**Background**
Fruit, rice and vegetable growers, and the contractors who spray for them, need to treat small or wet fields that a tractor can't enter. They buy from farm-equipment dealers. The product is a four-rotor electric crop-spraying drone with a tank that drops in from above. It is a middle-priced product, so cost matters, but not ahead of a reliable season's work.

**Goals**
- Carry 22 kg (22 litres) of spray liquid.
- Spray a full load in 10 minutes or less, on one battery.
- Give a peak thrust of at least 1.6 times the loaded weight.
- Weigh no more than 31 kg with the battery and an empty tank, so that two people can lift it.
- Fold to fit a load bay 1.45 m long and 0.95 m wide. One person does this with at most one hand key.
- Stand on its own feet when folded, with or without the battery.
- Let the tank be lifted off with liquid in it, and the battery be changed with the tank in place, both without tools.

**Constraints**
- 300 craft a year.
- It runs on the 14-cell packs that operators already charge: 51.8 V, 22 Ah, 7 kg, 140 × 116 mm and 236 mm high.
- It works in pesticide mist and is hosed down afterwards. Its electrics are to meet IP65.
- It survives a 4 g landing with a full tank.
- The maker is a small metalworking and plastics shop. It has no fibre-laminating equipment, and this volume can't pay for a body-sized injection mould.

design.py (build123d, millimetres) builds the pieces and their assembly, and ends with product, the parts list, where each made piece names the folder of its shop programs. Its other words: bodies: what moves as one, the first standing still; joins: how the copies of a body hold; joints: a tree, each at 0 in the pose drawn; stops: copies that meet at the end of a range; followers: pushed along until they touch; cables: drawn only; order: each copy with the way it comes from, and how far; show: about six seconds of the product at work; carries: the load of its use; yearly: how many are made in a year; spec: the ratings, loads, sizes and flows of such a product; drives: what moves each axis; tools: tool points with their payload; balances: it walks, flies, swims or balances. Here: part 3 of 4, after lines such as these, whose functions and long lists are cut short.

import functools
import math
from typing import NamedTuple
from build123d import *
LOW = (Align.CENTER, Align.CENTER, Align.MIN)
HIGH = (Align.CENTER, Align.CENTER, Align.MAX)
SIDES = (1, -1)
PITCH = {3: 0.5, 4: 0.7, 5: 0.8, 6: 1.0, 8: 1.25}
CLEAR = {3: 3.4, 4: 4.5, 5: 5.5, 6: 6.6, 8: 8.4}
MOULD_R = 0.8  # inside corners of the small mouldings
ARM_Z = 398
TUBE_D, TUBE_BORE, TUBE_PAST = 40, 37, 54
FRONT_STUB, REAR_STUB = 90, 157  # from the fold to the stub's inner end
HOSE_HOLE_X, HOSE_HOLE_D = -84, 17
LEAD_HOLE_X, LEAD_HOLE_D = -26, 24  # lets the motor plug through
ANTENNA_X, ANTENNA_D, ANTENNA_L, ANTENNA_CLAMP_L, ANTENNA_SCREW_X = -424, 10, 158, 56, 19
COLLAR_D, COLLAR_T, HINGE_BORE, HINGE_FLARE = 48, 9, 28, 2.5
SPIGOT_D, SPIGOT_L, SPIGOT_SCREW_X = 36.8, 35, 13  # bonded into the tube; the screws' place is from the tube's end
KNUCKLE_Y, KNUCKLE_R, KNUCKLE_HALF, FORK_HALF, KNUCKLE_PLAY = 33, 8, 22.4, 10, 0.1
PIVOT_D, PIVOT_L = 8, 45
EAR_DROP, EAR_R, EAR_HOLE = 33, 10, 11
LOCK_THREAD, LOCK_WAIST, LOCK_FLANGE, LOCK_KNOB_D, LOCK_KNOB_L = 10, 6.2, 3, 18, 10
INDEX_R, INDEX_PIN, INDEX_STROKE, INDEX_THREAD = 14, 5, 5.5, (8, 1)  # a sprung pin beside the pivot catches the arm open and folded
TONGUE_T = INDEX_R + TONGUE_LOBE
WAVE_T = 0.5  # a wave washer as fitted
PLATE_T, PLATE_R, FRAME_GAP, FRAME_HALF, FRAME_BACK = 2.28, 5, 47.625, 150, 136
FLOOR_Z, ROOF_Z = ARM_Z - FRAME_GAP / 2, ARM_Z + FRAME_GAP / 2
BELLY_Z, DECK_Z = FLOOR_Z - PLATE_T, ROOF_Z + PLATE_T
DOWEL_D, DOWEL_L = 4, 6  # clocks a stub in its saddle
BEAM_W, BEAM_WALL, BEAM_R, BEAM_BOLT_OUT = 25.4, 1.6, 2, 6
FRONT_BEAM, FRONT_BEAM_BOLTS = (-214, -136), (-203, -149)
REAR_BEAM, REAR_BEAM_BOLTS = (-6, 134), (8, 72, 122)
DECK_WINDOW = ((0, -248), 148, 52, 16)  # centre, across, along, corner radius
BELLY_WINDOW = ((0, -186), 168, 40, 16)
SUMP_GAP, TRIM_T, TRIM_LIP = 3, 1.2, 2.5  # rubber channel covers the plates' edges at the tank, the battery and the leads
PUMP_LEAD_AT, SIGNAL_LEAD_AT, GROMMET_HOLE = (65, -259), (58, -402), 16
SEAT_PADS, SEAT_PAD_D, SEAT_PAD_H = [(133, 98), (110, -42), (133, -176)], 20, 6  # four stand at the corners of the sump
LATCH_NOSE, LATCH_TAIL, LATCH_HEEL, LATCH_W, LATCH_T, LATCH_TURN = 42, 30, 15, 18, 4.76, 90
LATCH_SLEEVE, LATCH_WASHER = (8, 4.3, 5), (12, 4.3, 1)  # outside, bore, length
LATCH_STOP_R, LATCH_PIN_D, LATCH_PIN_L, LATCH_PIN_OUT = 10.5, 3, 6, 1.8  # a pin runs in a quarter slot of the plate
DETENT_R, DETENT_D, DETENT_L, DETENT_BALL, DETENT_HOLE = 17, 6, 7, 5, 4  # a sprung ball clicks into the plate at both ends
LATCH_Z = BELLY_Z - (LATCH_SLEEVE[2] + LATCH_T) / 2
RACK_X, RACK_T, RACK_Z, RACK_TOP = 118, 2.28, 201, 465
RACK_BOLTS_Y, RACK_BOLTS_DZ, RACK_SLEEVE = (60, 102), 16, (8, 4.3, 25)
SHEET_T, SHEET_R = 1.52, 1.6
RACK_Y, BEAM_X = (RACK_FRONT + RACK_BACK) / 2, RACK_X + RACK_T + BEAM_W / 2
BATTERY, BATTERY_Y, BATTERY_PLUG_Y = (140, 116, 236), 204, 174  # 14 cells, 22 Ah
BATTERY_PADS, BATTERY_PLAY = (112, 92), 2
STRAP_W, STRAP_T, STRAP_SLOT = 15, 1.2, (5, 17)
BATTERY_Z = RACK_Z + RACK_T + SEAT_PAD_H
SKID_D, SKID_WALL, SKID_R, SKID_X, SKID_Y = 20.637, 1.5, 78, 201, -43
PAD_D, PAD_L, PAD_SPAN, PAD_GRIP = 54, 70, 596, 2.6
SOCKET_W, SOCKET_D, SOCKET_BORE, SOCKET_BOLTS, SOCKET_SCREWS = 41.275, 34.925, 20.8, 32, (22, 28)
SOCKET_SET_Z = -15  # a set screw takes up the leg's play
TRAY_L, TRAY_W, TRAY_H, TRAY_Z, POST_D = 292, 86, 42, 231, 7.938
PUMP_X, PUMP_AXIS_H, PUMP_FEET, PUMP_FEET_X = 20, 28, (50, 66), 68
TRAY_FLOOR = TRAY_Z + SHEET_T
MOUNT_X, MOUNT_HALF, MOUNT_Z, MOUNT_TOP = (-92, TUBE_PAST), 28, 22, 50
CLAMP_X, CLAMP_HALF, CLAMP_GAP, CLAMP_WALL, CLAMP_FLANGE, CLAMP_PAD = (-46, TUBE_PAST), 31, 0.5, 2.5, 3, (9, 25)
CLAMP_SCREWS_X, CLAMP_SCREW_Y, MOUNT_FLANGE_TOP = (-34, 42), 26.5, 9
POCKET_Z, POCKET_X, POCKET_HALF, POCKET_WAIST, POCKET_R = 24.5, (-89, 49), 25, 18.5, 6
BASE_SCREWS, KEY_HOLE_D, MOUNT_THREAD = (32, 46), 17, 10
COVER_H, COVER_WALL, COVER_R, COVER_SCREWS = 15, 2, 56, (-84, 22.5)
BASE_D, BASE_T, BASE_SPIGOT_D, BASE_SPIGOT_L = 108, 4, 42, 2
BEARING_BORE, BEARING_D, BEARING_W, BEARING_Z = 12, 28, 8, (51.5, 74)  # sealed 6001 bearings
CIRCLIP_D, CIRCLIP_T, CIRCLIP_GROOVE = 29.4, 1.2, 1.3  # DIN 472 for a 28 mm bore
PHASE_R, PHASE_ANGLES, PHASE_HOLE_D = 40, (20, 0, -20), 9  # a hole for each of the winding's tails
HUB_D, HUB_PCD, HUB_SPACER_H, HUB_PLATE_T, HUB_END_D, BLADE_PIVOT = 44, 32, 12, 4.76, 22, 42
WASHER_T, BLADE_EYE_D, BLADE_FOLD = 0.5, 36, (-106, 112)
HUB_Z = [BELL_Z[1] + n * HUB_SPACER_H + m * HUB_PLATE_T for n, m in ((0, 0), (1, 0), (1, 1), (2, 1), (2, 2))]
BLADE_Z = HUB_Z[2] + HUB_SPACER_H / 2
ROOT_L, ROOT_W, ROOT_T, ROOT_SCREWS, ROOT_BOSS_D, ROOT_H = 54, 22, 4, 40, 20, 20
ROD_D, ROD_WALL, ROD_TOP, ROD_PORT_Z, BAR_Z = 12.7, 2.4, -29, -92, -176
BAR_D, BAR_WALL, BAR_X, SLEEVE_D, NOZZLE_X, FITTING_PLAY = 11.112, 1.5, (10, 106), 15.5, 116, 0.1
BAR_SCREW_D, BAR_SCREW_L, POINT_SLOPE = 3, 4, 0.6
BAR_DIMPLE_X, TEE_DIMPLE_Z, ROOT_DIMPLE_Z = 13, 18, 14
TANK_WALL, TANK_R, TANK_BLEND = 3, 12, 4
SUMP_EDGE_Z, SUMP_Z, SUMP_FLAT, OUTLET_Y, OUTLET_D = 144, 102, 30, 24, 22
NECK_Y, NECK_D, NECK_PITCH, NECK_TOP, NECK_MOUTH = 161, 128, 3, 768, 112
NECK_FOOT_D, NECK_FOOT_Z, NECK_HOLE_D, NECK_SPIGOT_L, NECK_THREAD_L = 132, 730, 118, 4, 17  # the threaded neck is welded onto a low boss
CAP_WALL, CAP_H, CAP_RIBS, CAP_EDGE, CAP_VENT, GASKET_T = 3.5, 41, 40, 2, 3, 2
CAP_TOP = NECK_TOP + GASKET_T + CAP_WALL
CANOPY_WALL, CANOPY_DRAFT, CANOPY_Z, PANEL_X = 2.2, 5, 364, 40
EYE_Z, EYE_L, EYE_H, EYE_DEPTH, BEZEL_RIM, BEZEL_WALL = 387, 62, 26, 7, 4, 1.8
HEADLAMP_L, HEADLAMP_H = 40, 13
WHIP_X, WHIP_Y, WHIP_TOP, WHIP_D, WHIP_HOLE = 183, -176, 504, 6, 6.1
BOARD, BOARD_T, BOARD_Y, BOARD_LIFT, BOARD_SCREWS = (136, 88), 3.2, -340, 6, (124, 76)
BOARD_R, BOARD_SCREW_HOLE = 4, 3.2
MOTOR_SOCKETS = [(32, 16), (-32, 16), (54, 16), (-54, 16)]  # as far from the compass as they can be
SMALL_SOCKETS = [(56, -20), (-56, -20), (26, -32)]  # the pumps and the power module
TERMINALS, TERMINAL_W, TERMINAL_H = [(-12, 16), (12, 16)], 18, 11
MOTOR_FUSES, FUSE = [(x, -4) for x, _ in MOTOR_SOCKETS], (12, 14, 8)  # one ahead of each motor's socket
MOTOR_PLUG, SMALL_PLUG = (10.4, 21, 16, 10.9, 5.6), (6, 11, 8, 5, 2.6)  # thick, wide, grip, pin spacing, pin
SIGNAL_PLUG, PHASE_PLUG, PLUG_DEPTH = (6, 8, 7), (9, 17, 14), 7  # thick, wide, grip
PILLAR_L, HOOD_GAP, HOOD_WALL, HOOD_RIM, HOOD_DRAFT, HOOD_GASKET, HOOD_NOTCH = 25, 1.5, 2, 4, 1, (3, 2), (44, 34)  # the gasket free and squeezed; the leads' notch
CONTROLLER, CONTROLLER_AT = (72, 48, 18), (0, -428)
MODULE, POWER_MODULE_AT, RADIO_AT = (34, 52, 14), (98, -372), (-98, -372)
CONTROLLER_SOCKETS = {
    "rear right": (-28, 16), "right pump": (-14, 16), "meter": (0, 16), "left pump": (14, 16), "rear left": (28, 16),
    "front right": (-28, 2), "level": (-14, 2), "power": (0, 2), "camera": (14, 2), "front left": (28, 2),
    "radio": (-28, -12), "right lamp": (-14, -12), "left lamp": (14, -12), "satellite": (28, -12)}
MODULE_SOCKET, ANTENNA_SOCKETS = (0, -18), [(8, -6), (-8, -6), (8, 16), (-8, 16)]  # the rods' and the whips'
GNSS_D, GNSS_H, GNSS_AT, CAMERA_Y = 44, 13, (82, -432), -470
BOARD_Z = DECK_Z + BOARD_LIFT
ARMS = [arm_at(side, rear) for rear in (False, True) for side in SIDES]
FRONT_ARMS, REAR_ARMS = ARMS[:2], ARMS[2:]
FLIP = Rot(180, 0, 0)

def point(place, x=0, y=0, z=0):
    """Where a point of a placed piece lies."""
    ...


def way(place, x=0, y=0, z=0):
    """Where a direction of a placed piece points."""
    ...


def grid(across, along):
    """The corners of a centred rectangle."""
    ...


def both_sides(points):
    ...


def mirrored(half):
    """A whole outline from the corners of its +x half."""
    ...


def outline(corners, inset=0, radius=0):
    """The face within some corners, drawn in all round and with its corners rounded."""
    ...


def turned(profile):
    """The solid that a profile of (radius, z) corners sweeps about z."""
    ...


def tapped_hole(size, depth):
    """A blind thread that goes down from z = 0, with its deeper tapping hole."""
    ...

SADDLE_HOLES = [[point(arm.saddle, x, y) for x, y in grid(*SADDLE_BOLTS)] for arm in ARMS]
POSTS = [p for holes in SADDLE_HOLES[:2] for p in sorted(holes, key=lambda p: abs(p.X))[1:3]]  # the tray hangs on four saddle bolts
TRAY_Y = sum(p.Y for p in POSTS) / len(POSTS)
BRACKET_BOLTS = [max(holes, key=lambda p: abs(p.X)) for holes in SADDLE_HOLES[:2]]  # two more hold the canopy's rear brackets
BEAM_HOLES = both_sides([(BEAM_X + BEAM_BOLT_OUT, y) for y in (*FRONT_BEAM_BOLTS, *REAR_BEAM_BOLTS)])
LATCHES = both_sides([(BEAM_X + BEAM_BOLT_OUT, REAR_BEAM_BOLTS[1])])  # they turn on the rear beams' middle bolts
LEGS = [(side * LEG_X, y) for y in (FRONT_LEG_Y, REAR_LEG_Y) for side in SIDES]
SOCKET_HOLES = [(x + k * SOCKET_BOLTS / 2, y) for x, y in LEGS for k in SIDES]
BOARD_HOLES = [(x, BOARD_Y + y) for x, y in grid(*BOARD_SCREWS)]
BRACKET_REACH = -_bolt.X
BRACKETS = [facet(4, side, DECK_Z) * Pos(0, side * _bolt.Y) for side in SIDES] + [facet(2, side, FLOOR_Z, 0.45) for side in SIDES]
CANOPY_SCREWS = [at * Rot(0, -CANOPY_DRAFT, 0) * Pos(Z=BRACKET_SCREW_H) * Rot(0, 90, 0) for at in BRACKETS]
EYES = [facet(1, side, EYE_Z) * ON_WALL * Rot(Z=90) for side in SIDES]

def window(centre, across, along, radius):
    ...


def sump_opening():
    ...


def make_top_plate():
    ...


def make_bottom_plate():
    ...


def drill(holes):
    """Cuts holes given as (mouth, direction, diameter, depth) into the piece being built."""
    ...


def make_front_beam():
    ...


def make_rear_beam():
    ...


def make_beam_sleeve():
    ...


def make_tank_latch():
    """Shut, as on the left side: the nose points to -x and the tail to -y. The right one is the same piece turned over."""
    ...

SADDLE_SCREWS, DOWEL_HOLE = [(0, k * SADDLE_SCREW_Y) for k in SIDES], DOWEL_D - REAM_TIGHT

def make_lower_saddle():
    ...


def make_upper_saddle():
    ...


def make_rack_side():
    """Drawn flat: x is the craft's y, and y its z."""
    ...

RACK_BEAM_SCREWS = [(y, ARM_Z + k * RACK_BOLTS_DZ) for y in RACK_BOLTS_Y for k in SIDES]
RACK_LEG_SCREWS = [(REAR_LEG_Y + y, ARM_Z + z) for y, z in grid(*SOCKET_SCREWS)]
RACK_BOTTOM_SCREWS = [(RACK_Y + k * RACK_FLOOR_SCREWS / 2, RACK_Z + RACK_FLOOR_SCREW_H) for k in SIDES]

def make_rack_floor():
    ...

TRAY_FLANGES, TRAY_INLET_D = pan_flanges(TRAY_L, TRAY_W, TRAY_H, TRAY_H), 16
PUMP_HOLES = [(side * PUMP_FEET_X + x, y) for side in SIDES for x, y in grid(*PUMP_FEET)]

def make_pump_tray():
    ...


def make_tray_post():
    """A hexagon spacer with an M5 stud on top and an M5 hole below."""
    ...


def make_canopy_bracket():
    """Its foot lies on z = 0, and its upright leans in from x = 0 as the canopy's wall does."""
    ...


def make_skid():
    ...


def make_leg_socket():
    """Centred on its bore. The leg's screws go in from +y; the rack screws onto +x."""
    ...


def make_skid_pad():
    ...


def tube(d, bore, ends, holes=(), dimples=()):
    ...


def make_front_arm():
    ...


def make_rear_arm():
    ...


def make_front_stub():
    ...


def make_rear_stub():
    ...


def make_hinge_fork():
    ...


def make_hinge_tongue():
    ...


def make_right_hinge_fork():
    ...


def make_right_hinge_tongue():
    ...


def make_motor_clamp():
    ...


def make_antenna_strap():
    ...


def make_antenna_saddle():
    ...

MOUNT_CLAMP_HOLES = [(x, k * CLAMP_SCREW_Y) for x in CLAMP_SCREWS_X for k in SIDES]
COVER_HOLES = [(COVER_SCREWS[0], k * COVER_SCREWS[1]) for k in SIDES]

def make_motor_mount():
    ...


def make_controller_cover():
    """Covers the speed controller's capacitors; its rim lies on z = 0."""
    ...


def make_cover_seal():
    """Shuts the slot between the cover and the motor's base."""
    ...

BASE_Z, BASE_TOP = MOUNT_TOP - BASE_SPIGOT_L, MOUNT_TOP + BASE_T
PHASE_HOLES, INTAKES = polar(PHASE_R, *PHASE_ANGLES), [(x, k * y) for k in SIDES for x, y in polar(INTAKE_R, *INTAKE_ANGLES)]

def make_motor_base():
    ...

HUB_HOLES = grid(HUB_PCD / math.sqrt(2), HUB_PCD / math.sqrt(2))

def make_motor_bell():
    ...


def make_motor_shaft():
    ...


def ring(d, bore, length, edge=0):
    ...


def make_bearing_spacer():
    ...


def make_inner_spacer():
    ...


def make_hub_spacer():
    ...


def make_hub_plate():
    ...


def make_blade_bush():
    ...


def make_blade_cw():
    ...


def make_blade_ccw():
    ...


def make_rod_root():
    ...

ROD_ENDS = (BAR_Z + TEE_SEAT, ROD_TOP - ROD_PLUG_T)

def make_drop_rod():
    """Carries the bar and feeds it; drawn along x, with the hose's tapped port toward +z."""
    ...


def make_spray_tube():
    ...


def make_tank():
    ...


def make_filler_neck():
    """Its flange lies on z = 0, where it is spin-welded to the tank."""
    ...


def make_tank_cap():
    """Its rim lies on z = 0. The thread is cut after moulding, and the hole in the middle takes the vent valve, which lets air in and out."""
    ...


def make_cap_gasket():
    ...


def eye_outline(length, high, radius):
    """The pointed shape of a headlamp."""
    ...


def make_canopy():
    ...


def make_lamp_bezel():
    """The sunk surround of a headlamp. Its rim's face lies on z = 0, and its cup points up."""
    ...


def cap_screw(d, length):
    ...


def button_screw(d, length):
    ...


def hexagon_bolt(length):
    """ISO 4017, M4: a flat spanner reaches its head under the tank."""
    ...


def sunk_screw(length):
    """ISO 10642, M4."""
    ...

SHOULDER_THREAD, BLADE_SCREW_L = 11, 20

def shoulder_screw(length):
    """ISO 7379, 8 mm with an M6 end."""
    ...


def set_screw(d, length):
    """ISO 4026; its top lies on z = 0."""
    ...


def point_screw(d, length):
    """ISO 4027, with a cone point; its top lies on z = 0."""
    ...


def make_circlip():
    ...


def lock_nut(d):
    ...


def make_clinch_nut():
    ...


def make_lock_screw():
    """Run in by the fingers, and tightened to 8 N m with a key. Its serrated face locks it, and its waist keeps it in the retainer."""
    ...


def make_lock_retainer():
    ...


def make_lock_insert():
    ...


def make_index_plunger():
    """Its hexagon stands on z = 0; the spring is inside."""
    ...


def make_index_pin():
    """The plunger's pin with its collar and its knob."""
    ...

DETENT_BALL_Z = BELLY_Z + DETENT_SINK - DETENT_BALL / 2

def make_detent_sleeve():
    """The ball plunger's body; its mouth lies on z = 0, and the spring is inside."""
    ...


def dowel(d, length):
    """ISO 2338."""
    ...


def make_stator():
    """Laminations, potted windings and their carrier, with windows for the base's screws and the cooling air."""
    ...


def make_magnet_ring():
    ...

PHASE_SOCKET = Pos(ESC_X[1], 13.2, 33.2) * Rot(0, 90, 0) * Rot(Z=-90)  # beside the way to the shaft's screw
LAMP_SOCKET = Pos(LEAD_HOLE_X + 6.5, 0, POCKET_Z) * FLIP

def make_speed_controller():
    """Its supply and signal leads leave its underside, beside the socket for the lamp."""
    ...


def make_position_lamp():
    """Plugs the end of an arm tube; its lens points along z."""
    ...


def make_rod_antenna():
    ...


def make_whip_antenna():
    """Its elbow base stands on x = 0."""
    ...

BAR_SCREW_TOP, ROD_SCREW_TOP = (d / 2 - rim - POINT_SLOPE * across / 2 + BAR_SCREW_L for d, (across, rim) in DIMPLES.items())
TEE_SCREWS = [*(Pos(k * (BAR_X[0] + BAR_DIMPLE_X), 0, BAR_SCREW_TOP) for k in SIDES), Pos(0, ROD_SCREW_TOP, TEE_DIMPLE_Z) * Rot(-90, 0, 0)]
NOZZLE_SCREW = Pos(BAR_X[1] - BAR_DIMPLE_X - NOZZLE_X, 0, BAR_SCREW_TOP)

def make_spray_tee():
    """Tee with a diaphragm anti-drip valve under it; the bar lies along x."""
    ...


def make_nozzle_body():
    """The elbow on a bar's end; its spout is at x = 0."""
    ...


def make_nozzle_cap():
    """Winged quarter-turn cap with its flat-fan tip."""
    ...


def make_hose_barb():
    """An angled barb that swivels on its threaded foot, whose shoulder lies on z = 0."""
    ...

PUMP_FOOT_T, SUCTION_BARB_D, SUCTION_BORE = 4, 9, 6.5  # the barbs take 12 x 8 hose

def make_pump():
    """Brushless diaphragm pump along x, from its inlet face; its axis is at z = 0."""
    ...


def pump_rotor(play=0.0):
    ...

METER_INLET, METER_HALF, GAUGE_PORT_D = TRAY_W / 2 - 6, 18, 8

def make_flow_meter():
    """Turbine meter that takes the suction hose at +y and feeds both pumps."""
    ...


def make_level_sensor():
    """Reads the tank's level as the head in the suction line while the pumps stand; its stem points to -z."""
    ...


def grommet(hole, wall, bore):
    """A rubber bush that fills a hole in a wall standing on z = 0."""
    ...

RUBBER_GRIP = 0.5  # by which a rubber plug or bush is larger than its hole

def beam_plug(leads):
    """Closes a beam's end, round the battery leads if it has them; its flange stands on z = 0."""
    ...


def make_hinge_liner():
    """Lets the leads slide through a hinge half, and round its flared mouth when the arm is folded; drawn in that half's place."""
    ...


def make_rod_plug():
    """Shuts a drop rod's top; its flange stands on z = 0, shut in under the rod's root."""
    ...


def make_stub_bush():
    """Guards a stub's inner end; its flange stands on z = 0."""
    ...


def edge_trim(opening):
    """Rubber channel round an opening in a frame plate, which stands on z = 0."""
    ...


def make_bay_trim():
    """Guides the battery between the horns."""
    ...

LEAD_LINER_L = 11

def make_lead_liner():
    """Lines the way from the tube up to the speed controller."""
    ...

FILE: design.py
def make_tube_grommet():
    """A thin grommet as it sits in the underside of an arm tube, whose axis is x."""
    with BuildPart() as piece:
        Cylinder(HOSE_HOLE_D / 2 + 1.5, TUBE_D, align=HIGH)
        Hole(HOSE_HOLE_D / 2 - 1, TUBE_D)
        add(tube(TUBE_D + 2, TUBE_BORE - 2, (-20, 20)), mode=Mode.INTERSECT)
        add(tube(TUBE_D, TUBE_BORE, (-20, 20), [((0, 0, -TUBE_D / 2), (0, 0, 1), HOSE_HOLE_D, 10)]), mode=Mode.SUBTRACT)
    return piece.part


def make_seat_pad():
    return turned([(0, 0), (SEAT_PAD_D / 2, 0), (0.42 * SEAT_PAD_D, -SEAT_PAD_H), (0, -SEAT_PAD_H)])


OUTLET_STEM, OUTLET_DROP, OUTLET_REACH, OUTLET_BUSH_BORE = 16, 21, 26, 15
NIPPLE_D, NIPPLE_Z, NIPPLE_BORE, NIPPLE_GROOVE = 12, (-4, -15), 7, (-6.5, -9)


def make_outlet_valve():
    """The coupling's half that stays in the sump's bush, with a strainer in its stem. Its poppet shuts when the elbow is taken off."""
    r, barb, nipple, (top, end), (g0, g1) = OUTLET_STEM / 2, TANK_WALL + 1.5, NIPPLE_D / 2, NIPPLE_Z, NIPPLE_GROOVE
    return turned([(NIPPLE_BORE / 2, end), (nipple - 1, end), (nipple, end + 2), (nipple, g1), (nipple - 1, g1), (nipple - 1, g0), (nipple, g0), (nipple, top), (11, top), (11, -1.5),
                   (r, -1.5), (r, barb), (r + 0.7, barb), (r - 1, barb + 2), (5.5, barb + 2), (5.5, top + 2), (NIPPLE_BORE / 2, top)])


def make_outlet_elbow():
    """The coupling's half on the hose, with a valve of its own; a thumb on the tab frees it."""
    top, end = NIPPLE_Z
    with BuildPart() as elbow:
        add(turned([(0, -OUTLET_DROP - 7), (5, -OUTLET_DROP - 7), (9, -OUTLET_DROP - 3), (9, top), (0, top)]))
        with Locations(Pos(Z=-OUTLET_DROP) * Rot(90, 0, 0)):
            Cylinder(SUCTION_BARB_D / 2, OUTLET_REACH, align=LOW)
        with Locations((0, 10, sum(NIPPLE_GROOVE) / 2)):
            Box(10, 6, 2)
        with Locations((0, 13, NIPPLE_GROOVE[1])):
            Box(12, 2, 8)
        drill([((0, 0, top), (0, 0, -1), NIPPLE_D + 0.1, top - end), ((0, 0, end), (0, 0, -1), NIPPLE_BORE, OUTLET_DROP + end + 3.5),
               ((0, -OUTLET_REACH, -OUTLET_DROP), (0, 1, 0), SUCTION_BORE, OUTLET_REACH)])
    return elbow.part


def case(length, width, high, radius):
    with BuildPart() as box:
        with BuildSketch():
            RectangleRounded(length, width, radius)
        extrude(amount=high)
        chamfer(box.edges().group_by(Axis.Z)[-1], 1)
    return box.part


BATTERY_SOCKET, BATTERY_R, PLUG_GRIP = (44, 26, 14), 6, 0.04


def make_battery():
    length, width, high = BATTERY
    with BuildPart() as battery:
        Box(length, width, high, align=LOW)
        fillet(battery.edges(), BATTERY_R)
        with BuildSketch(Plane.XZ.offset(-44)):  # handle
            with Locations((0, high)):
                RectangleRounded(120, 60, 12)
                RectangleRounded(100, 42, 6, mode=Mode.SUBTRACT)
        extrude(amount=14)
        with Locations((0, BATTERY_PLUG_Y - BATTERY_Y, high)):
            add(case(*BATTERY_SOCKET, 4))
        with Locations((0, BATTERY_PLUG_Y - BATTERY_Y, high + 2)):
            Box(BATTERY_SOCKET[0] - 6, BATTERY_SOCKET[1] - 6, 20, align=LOW, mode=Mode.SUBTRACT)
    return battery.part


def make_battery_strap():
    """Runs round the battery and under the rack's floor, which lies on z = 0; its buckle is on top."""
    high = BATTERY_Z + BATTERY[2] - RACK_Z
    with BuildPart() as piece:
        with BuildSketch(Plane.XZ) as loop:
            Rectangle(BATTERY[0], high, align=(Align.CENTER, Align.MIN))
            fillet(loop.vertices().group_by(Axis.Y)[-1], BATTERY_R)
            inside = loop.sketch
            offset(amount=STRAP_T)
            add(inside, mode=Mode.SUBTRACT)
        extrude(amount=STRAP_W / 2, both=True)
        with Locations((BATTERY[0] / 3, 0, high)):
            add(case(30, STRAP_W + 3, 7, 2))
    return piece.part


def plug(thick, wide, grip):
    """A keyed plug with its latch; it stands on its socket's rim at z = 0."""
    with BuildPart() as piece:
        add(case(thick, wide, grip, thick / 3))
        with Locations((thick / 2, 0, 0)):
            Box(2, wide / 3, grip - 2, align=LOW)
        extrude(key_outline(thick + PLUG_GRIP, wide + PLUG_GRIP), PLUG_DEPTH, dir=(0, 0, -1))
    return piece.part


def key_outline(thick, wide):
    a, b = thick / 2 - 1, wide / 2 - 1
    return outline([(a, -b), (a, b - a * 0.7), (a * 0.3, b), (-a * 0.3, b), (-a, b - a * 0.7), (-a, -b)])


def sockets(size, *places):
    """Cuts the sockets for plugs of one size into the unit being built."""
    for at in places:
        extrude(at * key_outline(*size[:2]), PLUG_DEPTH, dir=way(at, z=-1), mode=Mode.SUBTRACT)


SOCKET_H = PILLAR_L + HOOD_WALL + 3


def board_socket(thick, wide, grip, spacing, pin):
    """Reaches through the board's cover; its flange carries a gasket."""
    with BuildPart() as piece:
        Box(thick, wide, SOCKET_H, align=LOW)
        with Locations((0, 0, PILLAR_L)):
            Box(thick + 5, wide + 5, 2.5, align=HIGH)
        sockets((thick, wide), Pos(Z=SOCKET_H))
        with GridLocations(0, spacing, 1, 2):
            Cylinder(pin / 2, BOARD_T + 1.5, align=HIGH)
    return piece.part


def unit(size, radius, places):
    """A sealed case with sockets in its top."""
    with BuildPart() as box:
        add(case(*size, radius))
        sockets(SIGNAL_PLUG, *(Pos(x, y, size[2]) for x, y in places))
    return box.part


def make_battery_plug():
    with BuildPart() as piece:
        add(case(*BATTERY_SOCKET[:2], 24, 4))
        Box(BATTERY_SOCKET[0] - 6 + PLUG_GRIP, BATTERY_SOCKET[1] - 6 + PLUG_GRIP, BATTERY_SOCKET[2] - 2, align=HIGH)
    return piece.part


BOOT_WALL, BOOT_ENDS = 2, (-6, 8)  # from the plug's foot; it grips the plug over the greater length, and so stays on it


def make_plug_boot():
    """A rubber sleeve over the joint between the battery's plug and its socket; drawn in the plug's place."""
    length, width, _ = BATTERY_SOCKET
    with BuildPart() as boot:
        with BuildSketch(Plane.XY.offset(BOOT_ENDS[0])):
            RectangleRounded(length + 2 * BOOT_WALL, width + 2 * BOOT_WALL, 4 + BOOT_WALL)
            RectangleRounded(length - RUBBER_GRIP, width - RUBBER_GRIP, 4, mode=Mode.SUBTRACT)
        extrude(amount=BOOT_ENDS[1] - BOOT_ENDS[0])
    return boot.part


TERMINAL_PINS, TERMINAL_PIN_D, PIN_PLAY = [(x * 4.2, y * 4.2) for x in (-1.5, -0.5, 0.5, 1.5) for y in (-1.5, -0.5, 0.5, 1.5)], 2.4, 0.2
TERMINAL_THREAD = 9.5


def make_terminal():
    with BuildPart() as terminal:
        Box(TERMINAL_W, TERMINAL_W, TERMINAL_H, align=LOW)
        with Locations((0, 0, TERMINAL_H)):
            Hole(3, TERMINAL_THREAD)
        with Locations(*TERMINAL_PINS):
            Cylinder(TERMINAL_PIN_D / 2, BOARD_T + 1.5, align=HIGH)
    return terminal.part


LUG_T, LUG_L, LUG_D = 2, 25, 11


def make_cable_lug():
    with BuildPart() as lug:
        with BuildSketch(), Locations((0, 4)):
            RectangleRounded(14, 22, 5)
        extrude(amount=LUG_T)
        with Locations(Pos(0, 11, LUG_D / 2) * Rot(-90, 0, 0)):
            Cylinder(LUG_D / 2, LUG_L - 11, align=LOW)
        Hole(3.2)
    return lug.part


CAMERA_H, CAMERA_LENS = 26, 47


def make_camera():
    with BuildPart() as camera:
        add(case(30, 28, CAMERA_H, 3))
        with Locations(Pos(Z=CAMERA_H / 2) * Rot(90, 0, 0)):
            Cylinder(8, CAMERA_LENS, align=LOW)
    return camera.part


def make_headlamp():
    """Its flange lies on z = 0 and its lens points down."""
    with BuildPart() as lamp:
        extrude(eye_outline(HEADLAMP_L + 6, HEADLAMP_H + 6, 2), 6, dir=(0, 0, 1))
        extrude(eye_outline(HEADLAMP_L, HEADLAMP_H, 1.5), BEZEL_WALL + 4, dir=(0, 0, -1))
    return lamp.part


# ---- Distribution board ----

def make_distribution_board():
    with BuildPart() as board:
        with BuildSketch():
            RectangleRounded(*BOARD, BOARD_R)
            with Locations(*grid(*BOARD_SCREWS)):
                Circle(BOARD_SCREW_HOLE / 2, mode=Mode.SUBTRACT)
            for places, (*_, spacing, pin) in ((MOTOR_SOCKETS, MOTOR_PLUG), (SMALL_SOCKETS, SMALL_PLUG)):
                with Locations(*places), GridLocations(0, spacing, 1, 2):
                    Circle((pin + PIN_PLAY) / 2, mode=Mode.SUBTRACT)
            with Locations(*TERMINALS), Locations(*TERMINAL_PINS):
                Circle((TERMINAL_PIN_D + PIN_PLAY) / 2, mode=Mode.SUBTRACT)
        extrude(amount=BOARD_T)
    return board.part


PILLAR_THREAD = 8


def make_board_pillar():
    with BuildPart() as pillar:
        with BuildSketch():
            RegularPolygon(2.75, 6, major_radius=False)
        extrude(amount=PILLAR_L)
        with Locations(FLIP, Pos(Z=PILLAR_L)):
            add(tapped_hole(3, PILLAR_THREAD), mode=Mode.SUBTRACT)
    return pillar.part


HOOD_CEILING = BOARD_LIFT + BOARD_T + PILLAR_L
LUG_Z = BOARD_LIFT + BOARD_T + TERMINAL_H + LUG_D / 2


def round_board(by):
    return window((0, 0), BOARD[0] + 2 * by, BOARD[1] + 2 * by, BOARD_R + by)


def cover_notch():
    """The way out for the battery leads, from inside the cover's rear wall outward."""
    (wide, high), lean = HOOD_NOTCH, math.tan(math.radians(HOOD_DRAFT))
    with BuildPart() as notch:
        with BuildSketch(Plane.XZ.offset(-BOARD[1] / 2)):
            Polygon(*mirrored([(wide / 2 + high * lean, 0), (wide / 2, high)]), align=None)
        extrude(amount=-40)
    return notch.part


def cover_holes():
    """The cores of the holes in the cover's roof."""
    with BuildPart() as cores:
        with BuildSketch(Plane.XY.offset(HOOD_CEILING)):
            for places, (thick, wide, *_) in ((MOTOR_SOCKETS, MOTOR_PLUG), (SMALL_SOCKETS, SMALL_PLUG)):
                with Locations(*places):
                    RectangleRounded(thick + 1.2, wide + 1.2, MOULD_R)
            with Locations(*grid(*BOARD_SCREWS)):
                Circle(CLEAR[3] / 2 + 0.1)
        extrude(amount=HOOD_WALL, taper=2 * HOOD_DRAFT)
    return cores.part


def make_board_cover():
    """Drawn about the board's middle, with the deck at z = 0."""
    foot = HOOD_GASKET[1]
    with BuildPart() as cover:
        extrude(Pos(Z=foot) * round_board(HOOD_GAP + HOOD_WALL), HOOD_CEILING + HOOD_WALL - foot, dir=(0, 0, 1), taper=HOOD_DRAFT)
        fillet(cover.edges().group_by(Axis.Z)[-1], HOOD_WALL + MOULD_R)
        extrude(Pos(Z=foot) * round_board(HOOD_GAP + HOOD_RIM), HOOD_WALL, dir=(0, 0, 1), taper=HOOD_DRAFT)
        fillet(cover.edges().filter_by(lambda edge: edge.is_interior), MOULD_R)
        extrude(Pos(Z=foot) * round_board(HOOD_GAP), HOOD_CEILING - foot, dir=(0, 0, 1), taper=HOOD_DRAFT, mode=Mode.SUBTRACT)
        fillet(cover.edges(Select.LAST).group_by(Axis.Z)[-1], MOULD_R)
        add([cover_holes(), cover_notch()], mode=Mode.SUBTRACT)
    return cover.part


def make_board_gasket():
    with BuildPart() as gasket:
        with BuildSketch():
            add(round_board(HOOD_GAP + HOOD_RIM + 0.5))
            add(round_board(HOOD_GAP - 0.5), mode=Mode.SUBTRACT)
        extrude(amount=HOOD_GASKET[0])
    return gasket.part


LEAD_SEAL_SQUEEZE = (1.4, 0.8)  # at each side and on top


def make_lead_seal():
    """Fills the cover's notch round the battery leads, and is slit to take them; drawn in the cover's place."""
    (wide, high), foot, wall = HOOD_NOTCH, HOOD_GASKET[1], BOARD[1] / 2 + HOOD_GAP
    with BuildPart() as seal:
        with Locations((0, wall + HOOD_WALL / 2, foot)):
            Box(wide + 6, HOOD_WALL + 2 * TRIM_T, high - foot, align=LOW)
        add(make_board_cover(), mode=Mode.SUBTRACT)
        with Locations((0, wall + HOOD_WALL / 2, foot)):
            Box(wide + 2 * LEAD_SEAL_SQUEEZE[0], HOOD_WALL, high - foot + LEAD_SEAL_SQUEEZE[1], align=LOW)
        drill([((x, BOARD[1] / 2, LUG_Z), (0, 1, 0), 10, 2 * HOOD_RIM) for x, _ in TERMINALS])
    return seal.part


# ---- Where every copy stands ----

def facing(at, direction):
    """A place whose z points along a direction: for a screw, out of the work."""
    return Location(Plane(at, z_dir=direction))


def on_arms(frame, *places, arms=ARMS):
    """Places on each arm in turn, in its "rotor", "fold", "saddle" or "hub" frame."""
    return [getattr(arm, frame) * place for arm in arms for place in places or [Pos()]]


def flat(points, z, up=True):
    return [Pos(p[0], p[1], z) * (Pos() if up else FLIP) for p in map(tuple, points)]


def sideways(x, points, outward=True):
    """Places on both sides of the craft, at (y, z) points on the planes at x."""
    return [facing((side * x, y, z), (side if outward else -side, 0, 0)) for side in SIDES for y, z in points]


TURN_OVER, ALONG_X, HALF_TURN = Rot(0, 180, 0), Rot(0, 90, 0), Rot(0, 0, 180)
HINGES = [arm.fold * (FLIP if arm.side > 0 else Pos()) for arm in ARMS]  # every pivot lies astern of its arm
PIVOTS = [point(hinge, 0, -KNUCKLE_Y) for hinge in HINGES]
BARS = [Pos(point(arm.rotor, z=BAR_Z)) for arm in ARMS]
BAR_HALVES = [bar * turn for bar in BARS for turn in (Pos(), HALF_TURN)]
BLADES = [Rot(Z=angle) * Pos(BLADE_PIVOT, 0) for angle in (0, 180)]
PUMPS = [Pos(0, TRAY_Y, TRAY_FLOOR + PUMP_AXIS_H) * turn * Pos(PUMP_X, 0) for turn in (Pos(), HALF_TURN)]
BEZELS = [eye * TURN_OVER for eye in EYES]
BARB = Pos(-ROD_D / 2, 0, ROD_PORT_Z) * Rot(0, -90, 0)
SADDLE_BOLT_AT = [p for holes in SADDLE_HOLES for p in holes]
BRACKET_FEET = [point(at, -BRACKET_REACH) for at in BRACKETS[2:]]
BOARD_TOP, BATTERY_TOP = BOARD_Z + BOARD_T, BATTERY_Z + BATTERY[2]
RACK_OUT, BEAM_OUT = RACK_X + RACK_T, BEAM_X + BEAM_W / 2
LEG_SOCKETS = [Pos(x, y, ARM_Z) * (HALF_TURN if y < 0 else Pos() if x > 0 else TURN_OVER) for x, y in LEGS]
RETAINER_T = 1.2
FORKS, TONGUES = ([hinge * Rot(0, k * 90, 0) for hinge in HINGES] for k in SIDES)
EARS, INDEXES = on_arms("fold", Pos(Z=-EAR_DROP)), [point(hinge, 0, -KNUCKLE_Y - INDEX_R) for hinge in HINGES]
TANK_LATCHES = [Pos(x, y, LATCH_Z + LATCH_T / 2) * (Pos() if x > 0 else TURN_OVER) * Pos(Z=-LATCH_T / 2) for x, y in LATCHES]
DETENTS, STOP_PINS = ([point(at, x, y) for at in TANK_LATCHES] for x, y in ((-DETENT_R, 0), (0, LATCH_STOP_R)))
FRAME_BOLT_AT = [at for at in BEAM_HOLES + SOCKET_HOLES if at not in LATCHES]
BEAM_ENDS = [Location(Plane((side * BEAM_X, y, ARM_Z), x_dir=(side, 0, 0), z_dir=(0, k, 0))) for side in SIDES for y, k in zip(REAR_BEAM, (-1, 1))]
METER = Pos(0, TRAY_Y, TRAY_FLOOR + PUMP_AXIS_H)
MODULE_TOP, CONTROLLER_TOP = DECK_Z + MODULE[2], DECK_Z + CONTROLLER[2]


def on_board(points, lift=0):
    return flat([(x, BOARD_Y + y) for x, y in points], BOARD_TOP + lift)


def on_unit(at, points, z):
    return flat([(at[0] + x, at[1] + y) for x, y in points], z)


def beams(ends):
    return [Pos(side * BEAM_X, sum(ends) / 2, ARM_Z) * (Pos() if side > 0 else TURN_OVER) for side in SIDES]


AT = {
    "Bottom plate": [Pos(Z=BELLY_Z)],
    "Top plate": [Pos(Z=ROOF_Z)],
    "Front beam": beams(FRONT_BEAM),
    "Rear beam": beams(REAR_BEAM),
    "Beam sleeve": flat(BEAM_HOLES, FLOOR_Z),
    "Top trim": [Pos(Z=ROOF_Z)],
    "Belly trim": [Pos(Z=BELLY_Z)],
    "Bay trim": [Pos(Z=z) for z in (BELLY_Z, ROOF_Z)],
    "Latch bolt": flat(LATCHES, DECK_Z),
    "Latch sleeve": flat(LATCHES, BELLY_Z, False),
    "Tank latch": TANK_LATCHES,
    "Latch washer": flat(LATCHES, BELLY_Z - LATCH_SLEEVE[2], False),
    "Latch nut": flat(LATCHES, BELLY_Z - LATCH_SLEEVE[2] - LATCH_WASHER[2], False),
    "Stop pin": flat(STOP_PINS, BELLY_Z + LATCH_PIN_OUT, False),
    "Detent sleeve": flat(DETENTS, LATCH_Z + LATCH_T),
    "Detent ball": flat(DETENTS, DETENT_BALL_Z),
    "Lower saddle": on_arms("saddle", FLIP),
    "Upper saddle": on_arms("saddle"),

    "Dowel": on_arms("saddle", Pos(Z=-FRAME_GAP / 2)),
    "Closing screw": on_arms("saddle", *flat(SADDLE_SCREWS, FRAME_GAP / 2)),
    "Saddle bolt": [Pos(p.X, p.Y, DECK_Z + SHEET_T * (p in BRACKET_BOLTS)) for p in SADDLE_BOLT_AT],
    "Saddle screw": flat([p for p in SADDLE_BOLT_AT if p not in POSTS], BELLY_Z, False),
    "Frame bolt": flat(FRAME_BOLT_AT, DECK_Z),
    "Frame nut": flat(FRAME_BOLT_AT, BELLY_Z, False),
    "Grommet": flat(both_sides([PUMP_LEAD_AT]), BELLY_Z) + flat(both_sides([SIGNAL_LEAD_AT]), ROOF_Z),
    "Seat pad": flat(both_sides(SEAT_PADS), DECK_Z, False),
    "Rack side": [Location(Plane.YZ.offset(x)) for x in (RACK_X, -RACK_OUT)],
    "Rack bolt": sideways(RACK_X, RACK_BEAM_SCREWS, False),
    "Rack sleeve": sideways(RACK_OUT + BEAM_WALL, RACK_BEAM_SCREWS),
    "Rack nut": sideways(RACK_OUT + BEAM_WALL + RACK_SLEEVE[2], RACK_BEAM_SCREWS),
    "Beam plug": BEAM_ENDS[:2],
    "Duct plug": BEAM_ENDS[2:],
    "Antenna grommet": sideways(RACK_OUT, [(WHIP_Y, ARM_Z)]),
    "Hinge liner": [at for halves in zip(FORKS, TONGUES) for at in halves],
    "Stub bush": [arm.fold * Pos(-(REAR_STUB if arm.rear else FRONT_STUB), 0) * Rot(0, -90, 0) for arm in ARMS],
    "Rack floor": [Pos(0, RACK_Y, RACK_Z)],
    "Battery pad": flat([(x, BATTERY_Y + y) for x, y in grid(*BATTERY_PADS)], RACK_Z + RACK_T, False),
    "Floor screw": sideways(RACK_OUT, RACK_BOTTOM_SCREWS),
    "Floor nut": sideways(RACK_X - RACK_T, RACK_BOTTOM_SCREWS, False),
    "Leg socket": LEG_SOCKETS,
    "Socket screw": sideways(RACK_OUT, RACK_LEG_SCREWS),
    "Leg screw": [at * facing((0, SOCKET_D / 2, 0), (0, 1, 0)) for at in LEG_SOCKETS],
    "Leg set screw": [at * facing((0, SKID_D / 2 + 6, SOCKET_SET_Z), (0, 1, 0)) for at in LEG_SOCKETS],
    "Skid": [Pos(0, SKID_Y) * turn for turn in (Pos(), HALF_TURN)],
    "Skid pad": [facing((x, SKID_Y + y, PAD_D / 2), (0, -1, 0)) for x, y in grid(2 * SKID_X, PAD_SPAN)],
    "Tray post": flat(POSTS, TRAY_FLOOR),
    "Pump tray": [Pos(0, TRAY_Y, TRAY_Z)],
    "Tray screw": flat(POSTS, TRAY_Z, False),
    "Pump": PUMPS,
    "Pump screw": flat([(x, TRAY_Y + y) for x, y in PUMP_HOLES], TRAY_Z, False),
    "Pump nut": flat([(x, TRAY_Y + y) for x, y in PUMP_HOLES], TRAY_FLOOR + PUMP_FOOT_T),
    "Tray grommet": [facing((0, TRAY_Y + TRAY_W / 2 - SHEET_T, TRAY_FLOOR + PUMP_AXIS_H), (0, 1, 0))],
    "Flow meter": [METER],
    "Level sensor": [METER * Pos(0, -METER_HALF) * Rot(90, 0, 0)],
    "Front stub": on_arms("fold", arms=FRONT_ARMS),
    "Rear stub": on_arms("fold", arms=REAR_ARMS),
    "Hinge fork": FORKS[::2],
    "Hinge tongue": TONGUES[::2],
    "Right hinge fork": FORKS[1::2],
    "Right hinge tongue": TONGUES[1::2],
    "Stub screw": on_arms("fold", *(turn * Pos(-COLLAR_T - SPIGOT_SCREW_X, 0, TUBE_D / 2) for turn in (Pos(), FLIP))),
    "Arm screw": on_arms("fold", *(turn * Pos(TONGUE_T + SPIGOT_SCREW_X, 0, TUBE_D / 2) for turn in (Pos(), FLIP))),
    "Pivot screw": flat(PIVOTS, ARM_Z + KNUCKLE_HALF),
    "Pivot nut": flat(PIVOTS, ARM_Z + KNUCKLE_HALF - PIVOT_L, False),
    "Lock insert": [ear * Pos(-COLLAR_T, 0) * Rot(0, -90, 0) for ear in EARS],
    "Lock retainer": [ear * Pos(COLLAR_T, 0) * ALONG_X for ear in EARS],
    "Lock screw": [ear * Pos(COLLAR_T + LOCK_FLANGE, 0) * ALONG_X for ear in EARS],
    "Index": flat(INDEXES, ARM_Z - KNUCKLE_HALF, False),
    "Front arm": on_arms("rotor", arms=FRONT_ARMS),
    "Rear arm": on_arms("rotor", arms=REAR_ARMS),
    "Tube grommet": on_arms("rotor", Pos(HOSE_HOLE_X, 0)),
    "Lead liner": on_arms("rotor", Pos(LEAD_HOLE_X, 0, POCKET_Z - LEAD_LINER_L)),
    "Phase grommet": on_arms("rotor", *flat(PHASE_HOLES, MOUNT_TOP)),
    "Phase plug": on_arms("rotor", PHASE_SOCKET),
    "Lamp plug": on_arms("rotor", LAMP_SOCKET),
    "Antenna strap": on_arms("rotor", Pos(ANTENNA_X, 0) * FLIP, arms=REAR_ARMS),
    "Antenna saddle": on_arms("rotor", Pos(ANTENNA_X, 0), arms=REAR_ARMS),
    "Antenna screw": on_arms("rotor", *flat([(ANTENNA_X + x, y) for x, y in grid(2 * ANTENNA_SCREW_X, 2 * CLAMP_SCREW_Y)], CLAMP_GAP + CLAMP_FLANGE), arms=REAR_ARMS),
    "Rod antenna": on_arms("rotor", Pos(ANTENNA_X, 0, -CLAMP_PAD[1]) * FLIP, arms=REAR_ARMS),
    "Whip antenna": [turn * Pos(BEAM_OUT, 0) for turn in (Pos(0, WHIP_Y, ARM_Z), Pos(0, WHIP_Y, ARM_Z) * HALF_TURN)],
    "Drive": on_arms("rotor"),
    "Clamp screw": on_arms("rotor", *flat(MOUNT_CLAMP_HOLES, -CLAMP_GAP - CLAMP_FLANGE, False)),
    "Controller cover": on_arms("rotor", Pos(Z=MOUNT_TOP)),
    "Cover screw": on_arms("rotor", *flat(COVER_HOLES, MOUNT_TOP + COVER_H)),
    "Base screw": on_arms("rotor", *flat(grid(*BASE_SCREWS), BASE_TOP)),
    "Bearing": on_arms("rotor", *(Pos(Z=z) for z in BEARING_Z)),
    "Bearing spacer": on_arms("rotor", Pos(Z=BEARING_Z[0] + BEARING_W)),
    "Circlip": on_arms("rotor", Pos(Z=BEARING_Z[0] - CIRCLIP_T)),
    "Shaft washer": on_arms("rotor", Pos(Z=BEARING_Z[0]) * FLIP),
    "Shaft screw": on_arms("rotor", Pos(Z=BEARING_Z[0] - RETAINER_T) * FLIP),
    "Position lamp": on_arms("rotor", Pos(TUBE_PAST, 0) * ALONG_X),
    "Hub": on_arms("hub"),
    "Hub spacer": on_arms("hub", Pos(Z=HUB_Z[0]), Pos(Z=HUB_Z[2])),
    "Hub plate": on_arms("hub", Pos(Z=HUB_Z[1]), Pos(Z=HUB_Z[3])),
    "Hub screw": on_arms("hub", *flat(HUB_HOLES, HUB_Z[4])),
    "Blade CW": on_arms("hub", *(at * Pos(Z=BLADE_Z) for at in BLADES), arms=[arm for arm in ARMS if arm.clockwise]),
    "Blade CCW": on_arms("hub", *(at * Pos(Z=BLADE_Z) for at in BLADES), arms=[arm for arm in ARMS if not arm.clockwise]),
    "Blade bush": on_arms("hub", *(at * Pos(Z=HUB_Z[2] + WASHER_T) for at in BLADES)),
    "Blade washer": on_arms("hub", *(at * Pos(Z=z) for z in (HUB_Z[2], HUB_Z[3] - WASHER_T) for at in BLADES)),
    "Blade screw": on_arms("hub", *(at * Pos(Z=HUB_Z[4]) for at in BLADES)),
    "Blade nut": on_arms("hub", *(at * Pos(Z=HUB_Z[1]) * FLIP for at in BLADES)),
    "Rod root": on_arms("rotor", Pos(Z=-CLAMP_PAD[1]) * FLIP),
    "Root screw": on_arms("rotor", *flat([(k * ROOT_SCREWS / 2, 0) for k in SIDES], -CLAMP_PAD[1] - ROOT_T, False)),
    "Drop rod": on_arms("rotor", Rot(0, -90, 0)),
    "Rod plug": on_arms("rotor", Pos(Z=ROD_ENDS[1])),
    "Rod screw": on_arms("rotor", Pos(0, -ROD_SCREW_TOP, -CLAMP_PAD[1] - ROOT_DIMPLE_Z) * Rot(90, 0, 0)),
    "Hose barb": on_arms("rotor", BARB),
    "Spray tee": BARS,
    "Spray tube": BAR_HALVES,
    "Nozzle": [half * Pos(NOZZLE_X, 0) for half in BAR_HALVES],
    "Bar screw": [bar * at for bar in BARS for at in (*TEE_SCREWS, *(turn * Pos(NOZZLE_X, 0) * NOZZLE_SCREW for turn in (Pos(), HALF_TURN)))],
    "Filler neck": [Pos(0, NECK_Y, NECK_FOOT_Z)],
    "Tank cap": [Pos(0, NECK_Y, CAP_TOP - CAP_H)],
    "Cap gasket": [Pos(0, NECK_Y, CAP_TOP - CAP_WALL) * FLIP],
    "Vent valve": [Pos(0, NECK_Y, CAP_TOP) * FLIP],
    "Outlet": [Pos(0, OUTLET_Y, SUMP_Z)],
    "Canopy bracket": BRACKETS,
    "Bracket bolt": flat(BRACKET_FEET, FLOOR_Z + SHEET_T),
    "Bracket nut": flat(BRACKET_FEET, BELLY_Z, False),
    "Clinch nut": [at * Pos(Z=-SHEET_T) * FLIP for at in CANOPY_SCREWS],
    "Canopy screw": [at * Pos(Z=CANOPY_WALL) for at in CANOPY_SCREWS],
    "Lamp bezel": BEZELS,
    "Headlamp": [at * Pos(Z=EYE_DEPTH + BEZEL_WALL) for at in BEZELS],
    "Camera": [Pos(0, CAMERA_Y, FLOOR_Z)],
    "Battery": [Pos(0, BATTERY_Y, BATTERY_Z)],
    "Battery strap": [Pos(0, BATTERY_Y, RACK_Z)],
    "Battery plug": [Pos(0, BATTERY_PLUG_Y, BATTERY_TOP + BATTERY_SOCKET[2])],
    "Distribution board": [Pos(0, BOARD_Y, BOARD_Z)],
    "Board spacer": flat(BOARD_HOLES, DECK_Z),
    "Board screw": flat(BOARD_HOLES, ROOF_Z, False),
    "Board pillar": flat(BOARD_HOLES, BOARD_TOP),
    "Board cover": [Pos(0, BOARD_Y, DECK_Z)],
    "Pillar screw": flat(BOARD_HOLES, DECK_Z + HOOD_CEILING + HOOD_WALL),
    "Motor socket": on_board(MOTOR_SOCKETS),
    "Motor plug": on_board(MOTOR_SOCKETS, SOCKET_H),
    "Small socket": on_board(SMALL_SOCKETS),
    "Small plug": on_board(SMALL_SOCKETS, SOCKET_H),
    "Terminal": on_board(TERMINALS),
    "Motor fuse": on_board(MOTOR_FUSES),
    "Cable lug": on_board(TERMINALS, TERMINAL_H),
    "Terminal washer": on_board(TERMINALS, TERMINAL_H + LUG_T),
    "Terminal screw": on_board(TERMINALS, TERMINAL_H + LUG_T + WAVE_T),
    "Flight controller": flat([CONTROLLER_AT], DECK_Z),
    "Power module": flat([POWER_MODULE_AT], DECK_Z),
    "Radio": flat([RADIO_AT], DECK_Z),
    "Satellite receiver": flat([GNSS_AT], DECK_Z),
    "Signal plug": on_unit(CONTROLLER_AT, CONTROLLER_SOCKETS.values(), CONTROLLER_TOP) + [at for module in (POWER_MODULE_AT, RADIO_AT) for at in on_unit(module, [MODULE_SOCKET], MODULE_TOP)],
    "Antenna plug": on_unit(RADIO_AT, ANTENNA_SOCKETS, MODULE_TOP),
}


def placed(name, piece):
    return [at * piece for at in AT[name]]


if __name__ == "__main__":
    nut4, nut5, nut6 = (lock_nut(d) for d in (4, 5, 6))
    assembly = Compound(children=[
        *placed("Bottom plate", make_bottom_plate()),  # Bottom plate
        *placed("Top plate", make_top_plate()),  # Top plate
        *placed("Top trim", edge_trim(sump_opening())),  # Sump trim
        *placed("Top trim", edge_trim(window(*DECK_WINDOW))),  # Deck trim
        *placed("Belly trim", edge_trim(window(*BELLY_WINDOW))),  # Belly trim
        *placed("Bay trim", make_bay_trim()),  # Bay trim
        *placed("Front beam", make_front_beam()),  # Front beam
        *placed("Rear beam", make_rear_beam()),  # Rear beam
        *placed("Beam sleeve", make_beam_sleeve()),  # Beam sleeve
        *placed("Latch bolt", hexagon_bolt(70)),  # Latch bolt
        *placed("Latch sleeve", ring(*LATCH_SLEEVE)),  # Latch sleeve
        *placed("Tank latch", make_tank_latch()),  # Tank latch
        *placed("Latch washer", ring(*LATCH_WASHER)),  # Latch washer
        *placed("Latch nut", nut4),  # Latch nut
        *placed("Stop pin", dowel(LATCH_PIN_D, LATCH_PIN_L)),  # Stop pin
        *placed("Detent sleeve", make_detent_sleeve()),  # Detent sleeve
        *placed("Detent ball", Sphere(DETENT_BALL / 2)),  # Detent ball
        *placed("Lower saddle", make_lower_saddle()),  # Lower saddle
        *placed("Upper saddle", make_upper_saddle()),  # Upper saddle
        *placed("Dowel", dowel(DOWEL_D, DOWEL_L)),  # Dowel
        *placed("Closing screw", sunk_screw(35)),  # Closing screw
        *placed("Saddle bolt", button_screw(5, 40)),  # Saddle bolt
        *placed("Saddle screw", button_screw(5, 10)),  # Saddle screw
        *placed("Frame bolt", cap_screw(4, 60)),  # Frame bolt
        *placed("Frame nut", nut4),  # Frame nut
        *placed("Grommet", grommet(GROMMET_HOLE, PLATE_T, GROMMET_HOLE - 3)),  # Grommet
        *placed("Seat pad", make_seat_pad()),  # Seat pad
        *placed("Rack side", make_rack_side()),  # Rack side
        *placed("Rack bolt", button_screw(4, 35)),  # Rack bolt
        *placed("Rack sleeve", ring(*RACK_SLEEVE)),  # Rack sleeve
        *placed("Rack nut", nut4),  # Rack nut
        *placed("Beam plug", beam_plug(False)),  # Beam plug
        *placed("Duct plug", beam_plug(True)),  # Duct plug
        *placed("Antenna grommet", grommet(WHIP_HOLE, BEAM_WALL, 3)),  # Antenna grommet
        *placed("Rack floor", make_rack_floor()),  # Rack floor
        *placed("Battery pad", make_seat_pad()),  # Battery pad
        *placed("Floor screw", button_screw(4, 12)),  # Floor screw
        *placed("Floor nut", nut4),  # Floor nut
        *placed("Leg socket", make_leg_socket()),  # Leg socket
        *placed("Socket screw", button_screw(4, 10)),  # Socket screw
        *placed("Leg screw", button_screw(4, 35)),  # Leg screw
        *placed("Leg set screw", set_screw(5, 6)),  # Leg set screw
        *placed("Skid", make_skid()),  # Skid
        *placed("Skid pad", make_skid_pad()),  # Skid pad
        *placed("Tray post", make_tray_post()),  # Tray post
        *placed("Pump tray", make_pump_tray()),  # Pump tray
        *placed("Tray screw", button_screw(5, 12)),  # Tray screw
        *placed("Pump", make_pump()),  # Pump
        *placed("Pump", pump_rotor()),  # Pump rotor
        *placed("Pump screw", button_screw(4, 12)),  # Pump screw
        *placed("Pump nut", nut4),  # Pump nut
        *placed("Tray grommet", grommet(TRAY_INLET_D, SHEET_T, 12.5)),  # Tray grommet
        *placed("Flow meter", make_flow_meter()),  # Flow meter
        *placed("Level sensor", make_level_sensor()),  # Level sensor
        *placed("Front stub", make_front_stub()),  # Front stub
        *placed("Rear stub", make_rear_stub()),  # Rear stub
        *placed("Hinge fork", make_hinge_fork()),  # Hinge fork
        *placed("Hinge tongue", make_hinge_tongue()),  # Hinge tongue
        *placed("Right hinge fork", make_right_hinge_fork()),  # Right hinge fork
        *placed("Right hinge tongue", make_right_hinge_tongue()),  # Right hinge tongue
        *placed("Hinge liner", make_hinge_liner()),  # Hinge liner
        *placed("Stub bush", make_stub_bush()),  # Stub bush
        *placed("Stub screw", button_screw(4, 6)),  # Stub screw
        *placed("Arm screw", button_screw(4, 6)),  # Arm screw
        *placed("Pivot screw", shoulder_screw(PIVOT_L)),  # Pivot screw
        *placed("Pivot nut", nut6),  # Pivot nut
        *placed("Lock insert", make_lock_insert()),  # Lock insert
        *placed("Lock retainer", make_lock_retainer()),  # Lock retainer
        *placed("Lock screw", make_lock_screw()),  # Lock screw
        *placed("Index", make_index_plunger()),  # Index plunger
        *placed("Index", make_index_pin()),  # Index pin
        *placed("Front arm", make_front_arm()),  # Front arm
        *placed("Rear arm", make_rear_arm()),  # Rear arm
        *placed("Tube grommet", make_tube_grommet()),  # Tube grommet
        *placed("Lead liner", make_lead_liner()),  # Lead liner
        *placed("Phase grommet", grommet(PHASE_HOLE_D, BASE_T, 6.5)),  # Phase grommet
        *placed("Phase plug", plug(*PHASE_PLUG)),  # Phase plug
        *placed("Lamp plug", plug(*SIGNAL_PLUG)),  # Lamp plug
        *placed("Antenna strap", make_antenna_strap()),  # Antenna strap
        *placed("Antenna saddle", make_antenna_saddle()),  # Antenna saddle
        *placed("Antenna screw", button_screw(3, 8)),  # Antenna screw
        *placed("Rod antenna", make_rod_antenna()),  # Rod antenna
        *placed("Whip antenna", make_whip_antenna()),  # Whip antenna
        *placed("Drive", make_motor_mount()),  # Motor mount
        *placed("Drive", make_motor_clamp()),  # Motor clamp
        *placed("Clamp screw", cap_screw(4, 12)),  # Clamp screw
        *placed("Drive", make_speed_controller()),  # Speed controller
        *placed("Controller cover", make_controller_cover()),  # Controller cover
        *placed("Controller cover", make_cover_seal()),  # Cover seal
        *placed("Cover screw", button_screw(3, 20)),  # Cover screw
        *placed("Drive", make_motor_base()),  # Motor base
        *placed("Base screw", cap_screw(4, 12)),  # Base screw
        *placed("Drive", make_stator()),  # Stator
        *placed("Bearing", ring(BEARING_D, 17.7, BEARING_W)),  # Bearing outer ring
        *placed("Bearing", ring(17.1, BEARING_BORE, BEARING_W)),  # Bearing inner ring
        *placed("Bearing spacer", make_bearing_spacer()),  # Bearing spacer
        *placed("Bearing spacer", make_inner_spacer()),  # Inner spacer
        *placed("Circlip", make_circlip()),  # Circlip
        *placed("Hub", make_motor_bell()),  # Motor bell
        *placed("Hub", make_magnet_ring()),  # Magnet ring
        *placed("Hub", make_motor_shaft()),  # Motor shaft
        *placed("Shaft washer", ring(15, 5.3, RETAINER_T)),  # Shaft washer
        *placed("Shaft screw", button_screw(5, 10)),  # Shaft screw
        *placed("Position lamp", make_position_lamp()),  # Position lamp
        *placed("Hub spacer", make_hub_spacer()),  # Hub spacer
        *placed("Hub plate", make_hub_plate()),  # Hub plate
        *placed("Hub screw", cap_screw(4, 40)),  # Hub screw
        *placed("Blade CW", make_blade_cw()),  # Blade CW
        *placed("Blade CCW", make_blade_ccw()),  # Blade CCW
        *placed("Blade bush", make_blade_bush()),  # Blade bush
        *placed("Blade washer", ring(HUB_END_D, CLEAR[8], WASHER_T)),  # Blade washer
        *placed("Blade screw", shoulder_screw(BLADE_SCREW_L)),  # Blade screw
        *placed("Blade nut", nut6),  # Blade nut
        *placed("Rod root", make_rod_root()),  # Rod root
        *placed("Root screw", cap_screw(4, 12)),  # Root screw
        *placed("Drop rod", make_drop_rod()),  # Drop rod
        *placed("Rod plug", make_rod_plug()),  # Rod plug
        *placed("Rod screw", point_screw(BAR_SCREW_D, BAR_SCREW_L)),  # Rod screw
        *placed("Hose barb", make_hose_barb()),  # Hose barb
        *placed("Spray tee", make_spray_tee()),  # Spray tee
        *placed("Spray tube", make_spray_tube()),  # Spray tube
        *placed("Nozzle", make_nozzle_body()),  # Nozzle body
        *placed("Nozzle", make_nozzle_cap()),  # Nozzle cap
        *placed("Bar screw", point_screw(BAR_SCREW_D, BAR_SCREW_L)),  # Bar screw
        make_tank(),  # Tank-1
        *placed("Filler neck", make_filler_neck()),  # Filler neck
        *placed("Tank cap", make_tank_cap()),  # Tank cap
        *placed("Cap gasket", make_cap_gasket()),  # Cap gasket
        *placed("Vent valve", grommet(CAP_VENT, CAP_WALL, 1.6)),  # Vent valve
        *placed("Outlet", grommet(OUTLET_D, TANK_WALL, OUTLET_BUSH_BORE)),  # Outlet bush
        *placed("Outlet", make_outlet_valve()),  # Outlet valve
        *placed("Outlet", make_outlet_elbow()),  # Outlet elbow
        make_canopy(),  # Canopy-1
        *placed("Canopy bracket", make_canopy_bracket()),  # Canopy bracket
        *placed("Bracket bolt", button_screw(5, 12)),  # Bracket bolt
        *placed("Bracket nut", nut5),  # Bracket nut
        *placed("Clinch nut", make_clinch_nut()),  # Clinch nut
        *placed("Canopy screw", button_screw(4, 8)),  # Canopy screw
        *placed("Lamp bezel", make_lamp_bezel()),  # Lamp bezel
        *placed("Headlamp", make_headlamp()),  # Headlamp
        *placed("Camera", make_camera()),  # Camera
        *placed("Battery", make_battery()),  # Battery
        *placed("Battery strap", make_battery_strap()),  # Battery strap
        *placed("Battery plug", make_battery_plug()),  # Battery plug
        *placed("Battery plug", make_plug_boot()),  # Plug boot
        *placed("Distribution board", make_distribution_board()),  # Distribution board
        *placed("Board spacer", ring(6, 3.2, BOARD_LIFT)),  # Board spacer
        *placed("Board screw", button_screw(3, 16)),  # Board screw
        *placed("Board pillar", make_board_pillar()),  # Board pillar
        *placed("Board cover", make_board_cover()),  # Board cover
        *placed("Board cover", make_board_gasket()),  # Board gasket
        *placed("Board cover", make_lead_seal()),  # Lead seal
        *placed("Pillar screw", button_screw(3, 8)),  # Pillar screw
        *placed("Motor socket", board_socket(*MOTOR_PLUG)),  # Motor socket
        *placed("Motor plug", plug(*MOTOR_PLUG[:3])),  # Motor plug
        *placed("Small socket", board_socket(*SMALL_PLUG)),  # Small socket
        *placed("Small plug", plug(*SMALL_PLUG[:3])),  # Small plug
        *placed("Terminal", make_terminal()),  # Terminal
        *placed("Motor fuse", case(*FUSE, 2)),  # Motor fuse
        *placed("Cable lug", make_cable_lug()),  # Cable lug
        *placed("Terminal washer", ring(12, 6.4, WAVE_T)),  # Terminal washer
        *placed("Terminal screw", button_screw(6, 10)),  # Terminal screw
        *placed("Flight controller", unit(CONTROLLER, 4, CONTROLLER_SOCKETS.values())),  # Flight controller
        *placed("Power module", unit(MODULE, 3, [MODULE_SOCKET])),  # Power module
        *placed("Radio", unit(MODULE, 3, [MODULE_SOCKET, *ANTENNA_SOCKETS])),  # Radio
        *placed("Satellite receiver", turned([(0, 0), (GNSS_D / 2, 0), (GNSS_D / 2, GNSS_H - 4), (GNSS_D / 2 - 4, GNSS_H), (0, GNSS_H)])),  # Satellite receiver
        *placed("Signal plug", plug(*SIGNAL_PLUG)),  # Signal plug
        *placed("Antenna plug", plug(*SIGNAL_PLUG)),  # Antenna plug
    ])


# ---- The product ----

COUNT = {name: len(places) for name, places in AT.items()} | {"Pump rotor": 2, "Bearing outer ring": 8, "Bearing inner ring": 8, "Inner spacer": 4, "Nozzle body": 8, "Nozzle cap": 8}
UP, DOWN, ASTERN = [0, 0, 1], [0, 0, -1], [0, 1, 0]


def copies(name, first=1, last=None):
    return [f"{name}-{n}" for n in range(first, (last or COUNT[name]) + 1)]


def share(name, k, of=4):
    """The copies of a piece that belong to the k-th arm, or to the k-th of two sides."""
    each = COUNT.get(name, of) // of
    return copies(name, k * each + 1, (k + 1) * each)


def one(name, k, of=4):
    return share(name, k, of)[0]


def of_arm(k, *names):
    return [copy for name in names for copy in share(name, k)]


def arm_tube(k, kind="arm"):
    return f"{'Rear' if ARMS[k].rear else 'Front'} {kind}-{k % 2 + 1}"


def hinge_part(k, kind):
    return f"{'Hinge' if ARMS[k].side > 0 else 'Right hinge'} {kind}-{k // 2 + 1}"


def blades_of(k):
    earlier = sum(arm.clockwise == ARMS[k].clockwise for arm in ARMS[:k])
    return share("Blade CW" if ARMS[k].clockwise else "Blade CCW", earlier, 2)


def antenna_of(k):
    return [copy for name in ("Antenna strap", "Antenna saddle", "Antenna screw", "Rod antenna") for copy in share(name, k - 2, 2)] if ARMS[k].rear else []


def xyz(vector):
    return [round(v, 4) for v in vector]


def made(folder, material, finish, **more):
    return {"folder": folder, "material": material, "finish": finish, **more}


def bought(name, finish=None, grams=None, **more):
    return {"bought": name, **({"finish": finish} if finish else {}), **({"grams": grams} if grams else {}), **more}


def thread(male, d, pitch, start, end):
    return {"male": male, "d": d, "pitch": pitch, "from": xyz(start), "to": xyz(end)}


def boss_threads(places):
    return [thread(False, BAR_SCREW_D, PITCH[BAR_SCREW_D], at.position, point(at, z=1.3 - BAR_SCREW_L)) for at in places]


BLACK, BLACK_PLASTIC, BLACK_STEEL = "#1c1c1e anodised", "#1a1a1b plastic", "#242427 stainless steel"
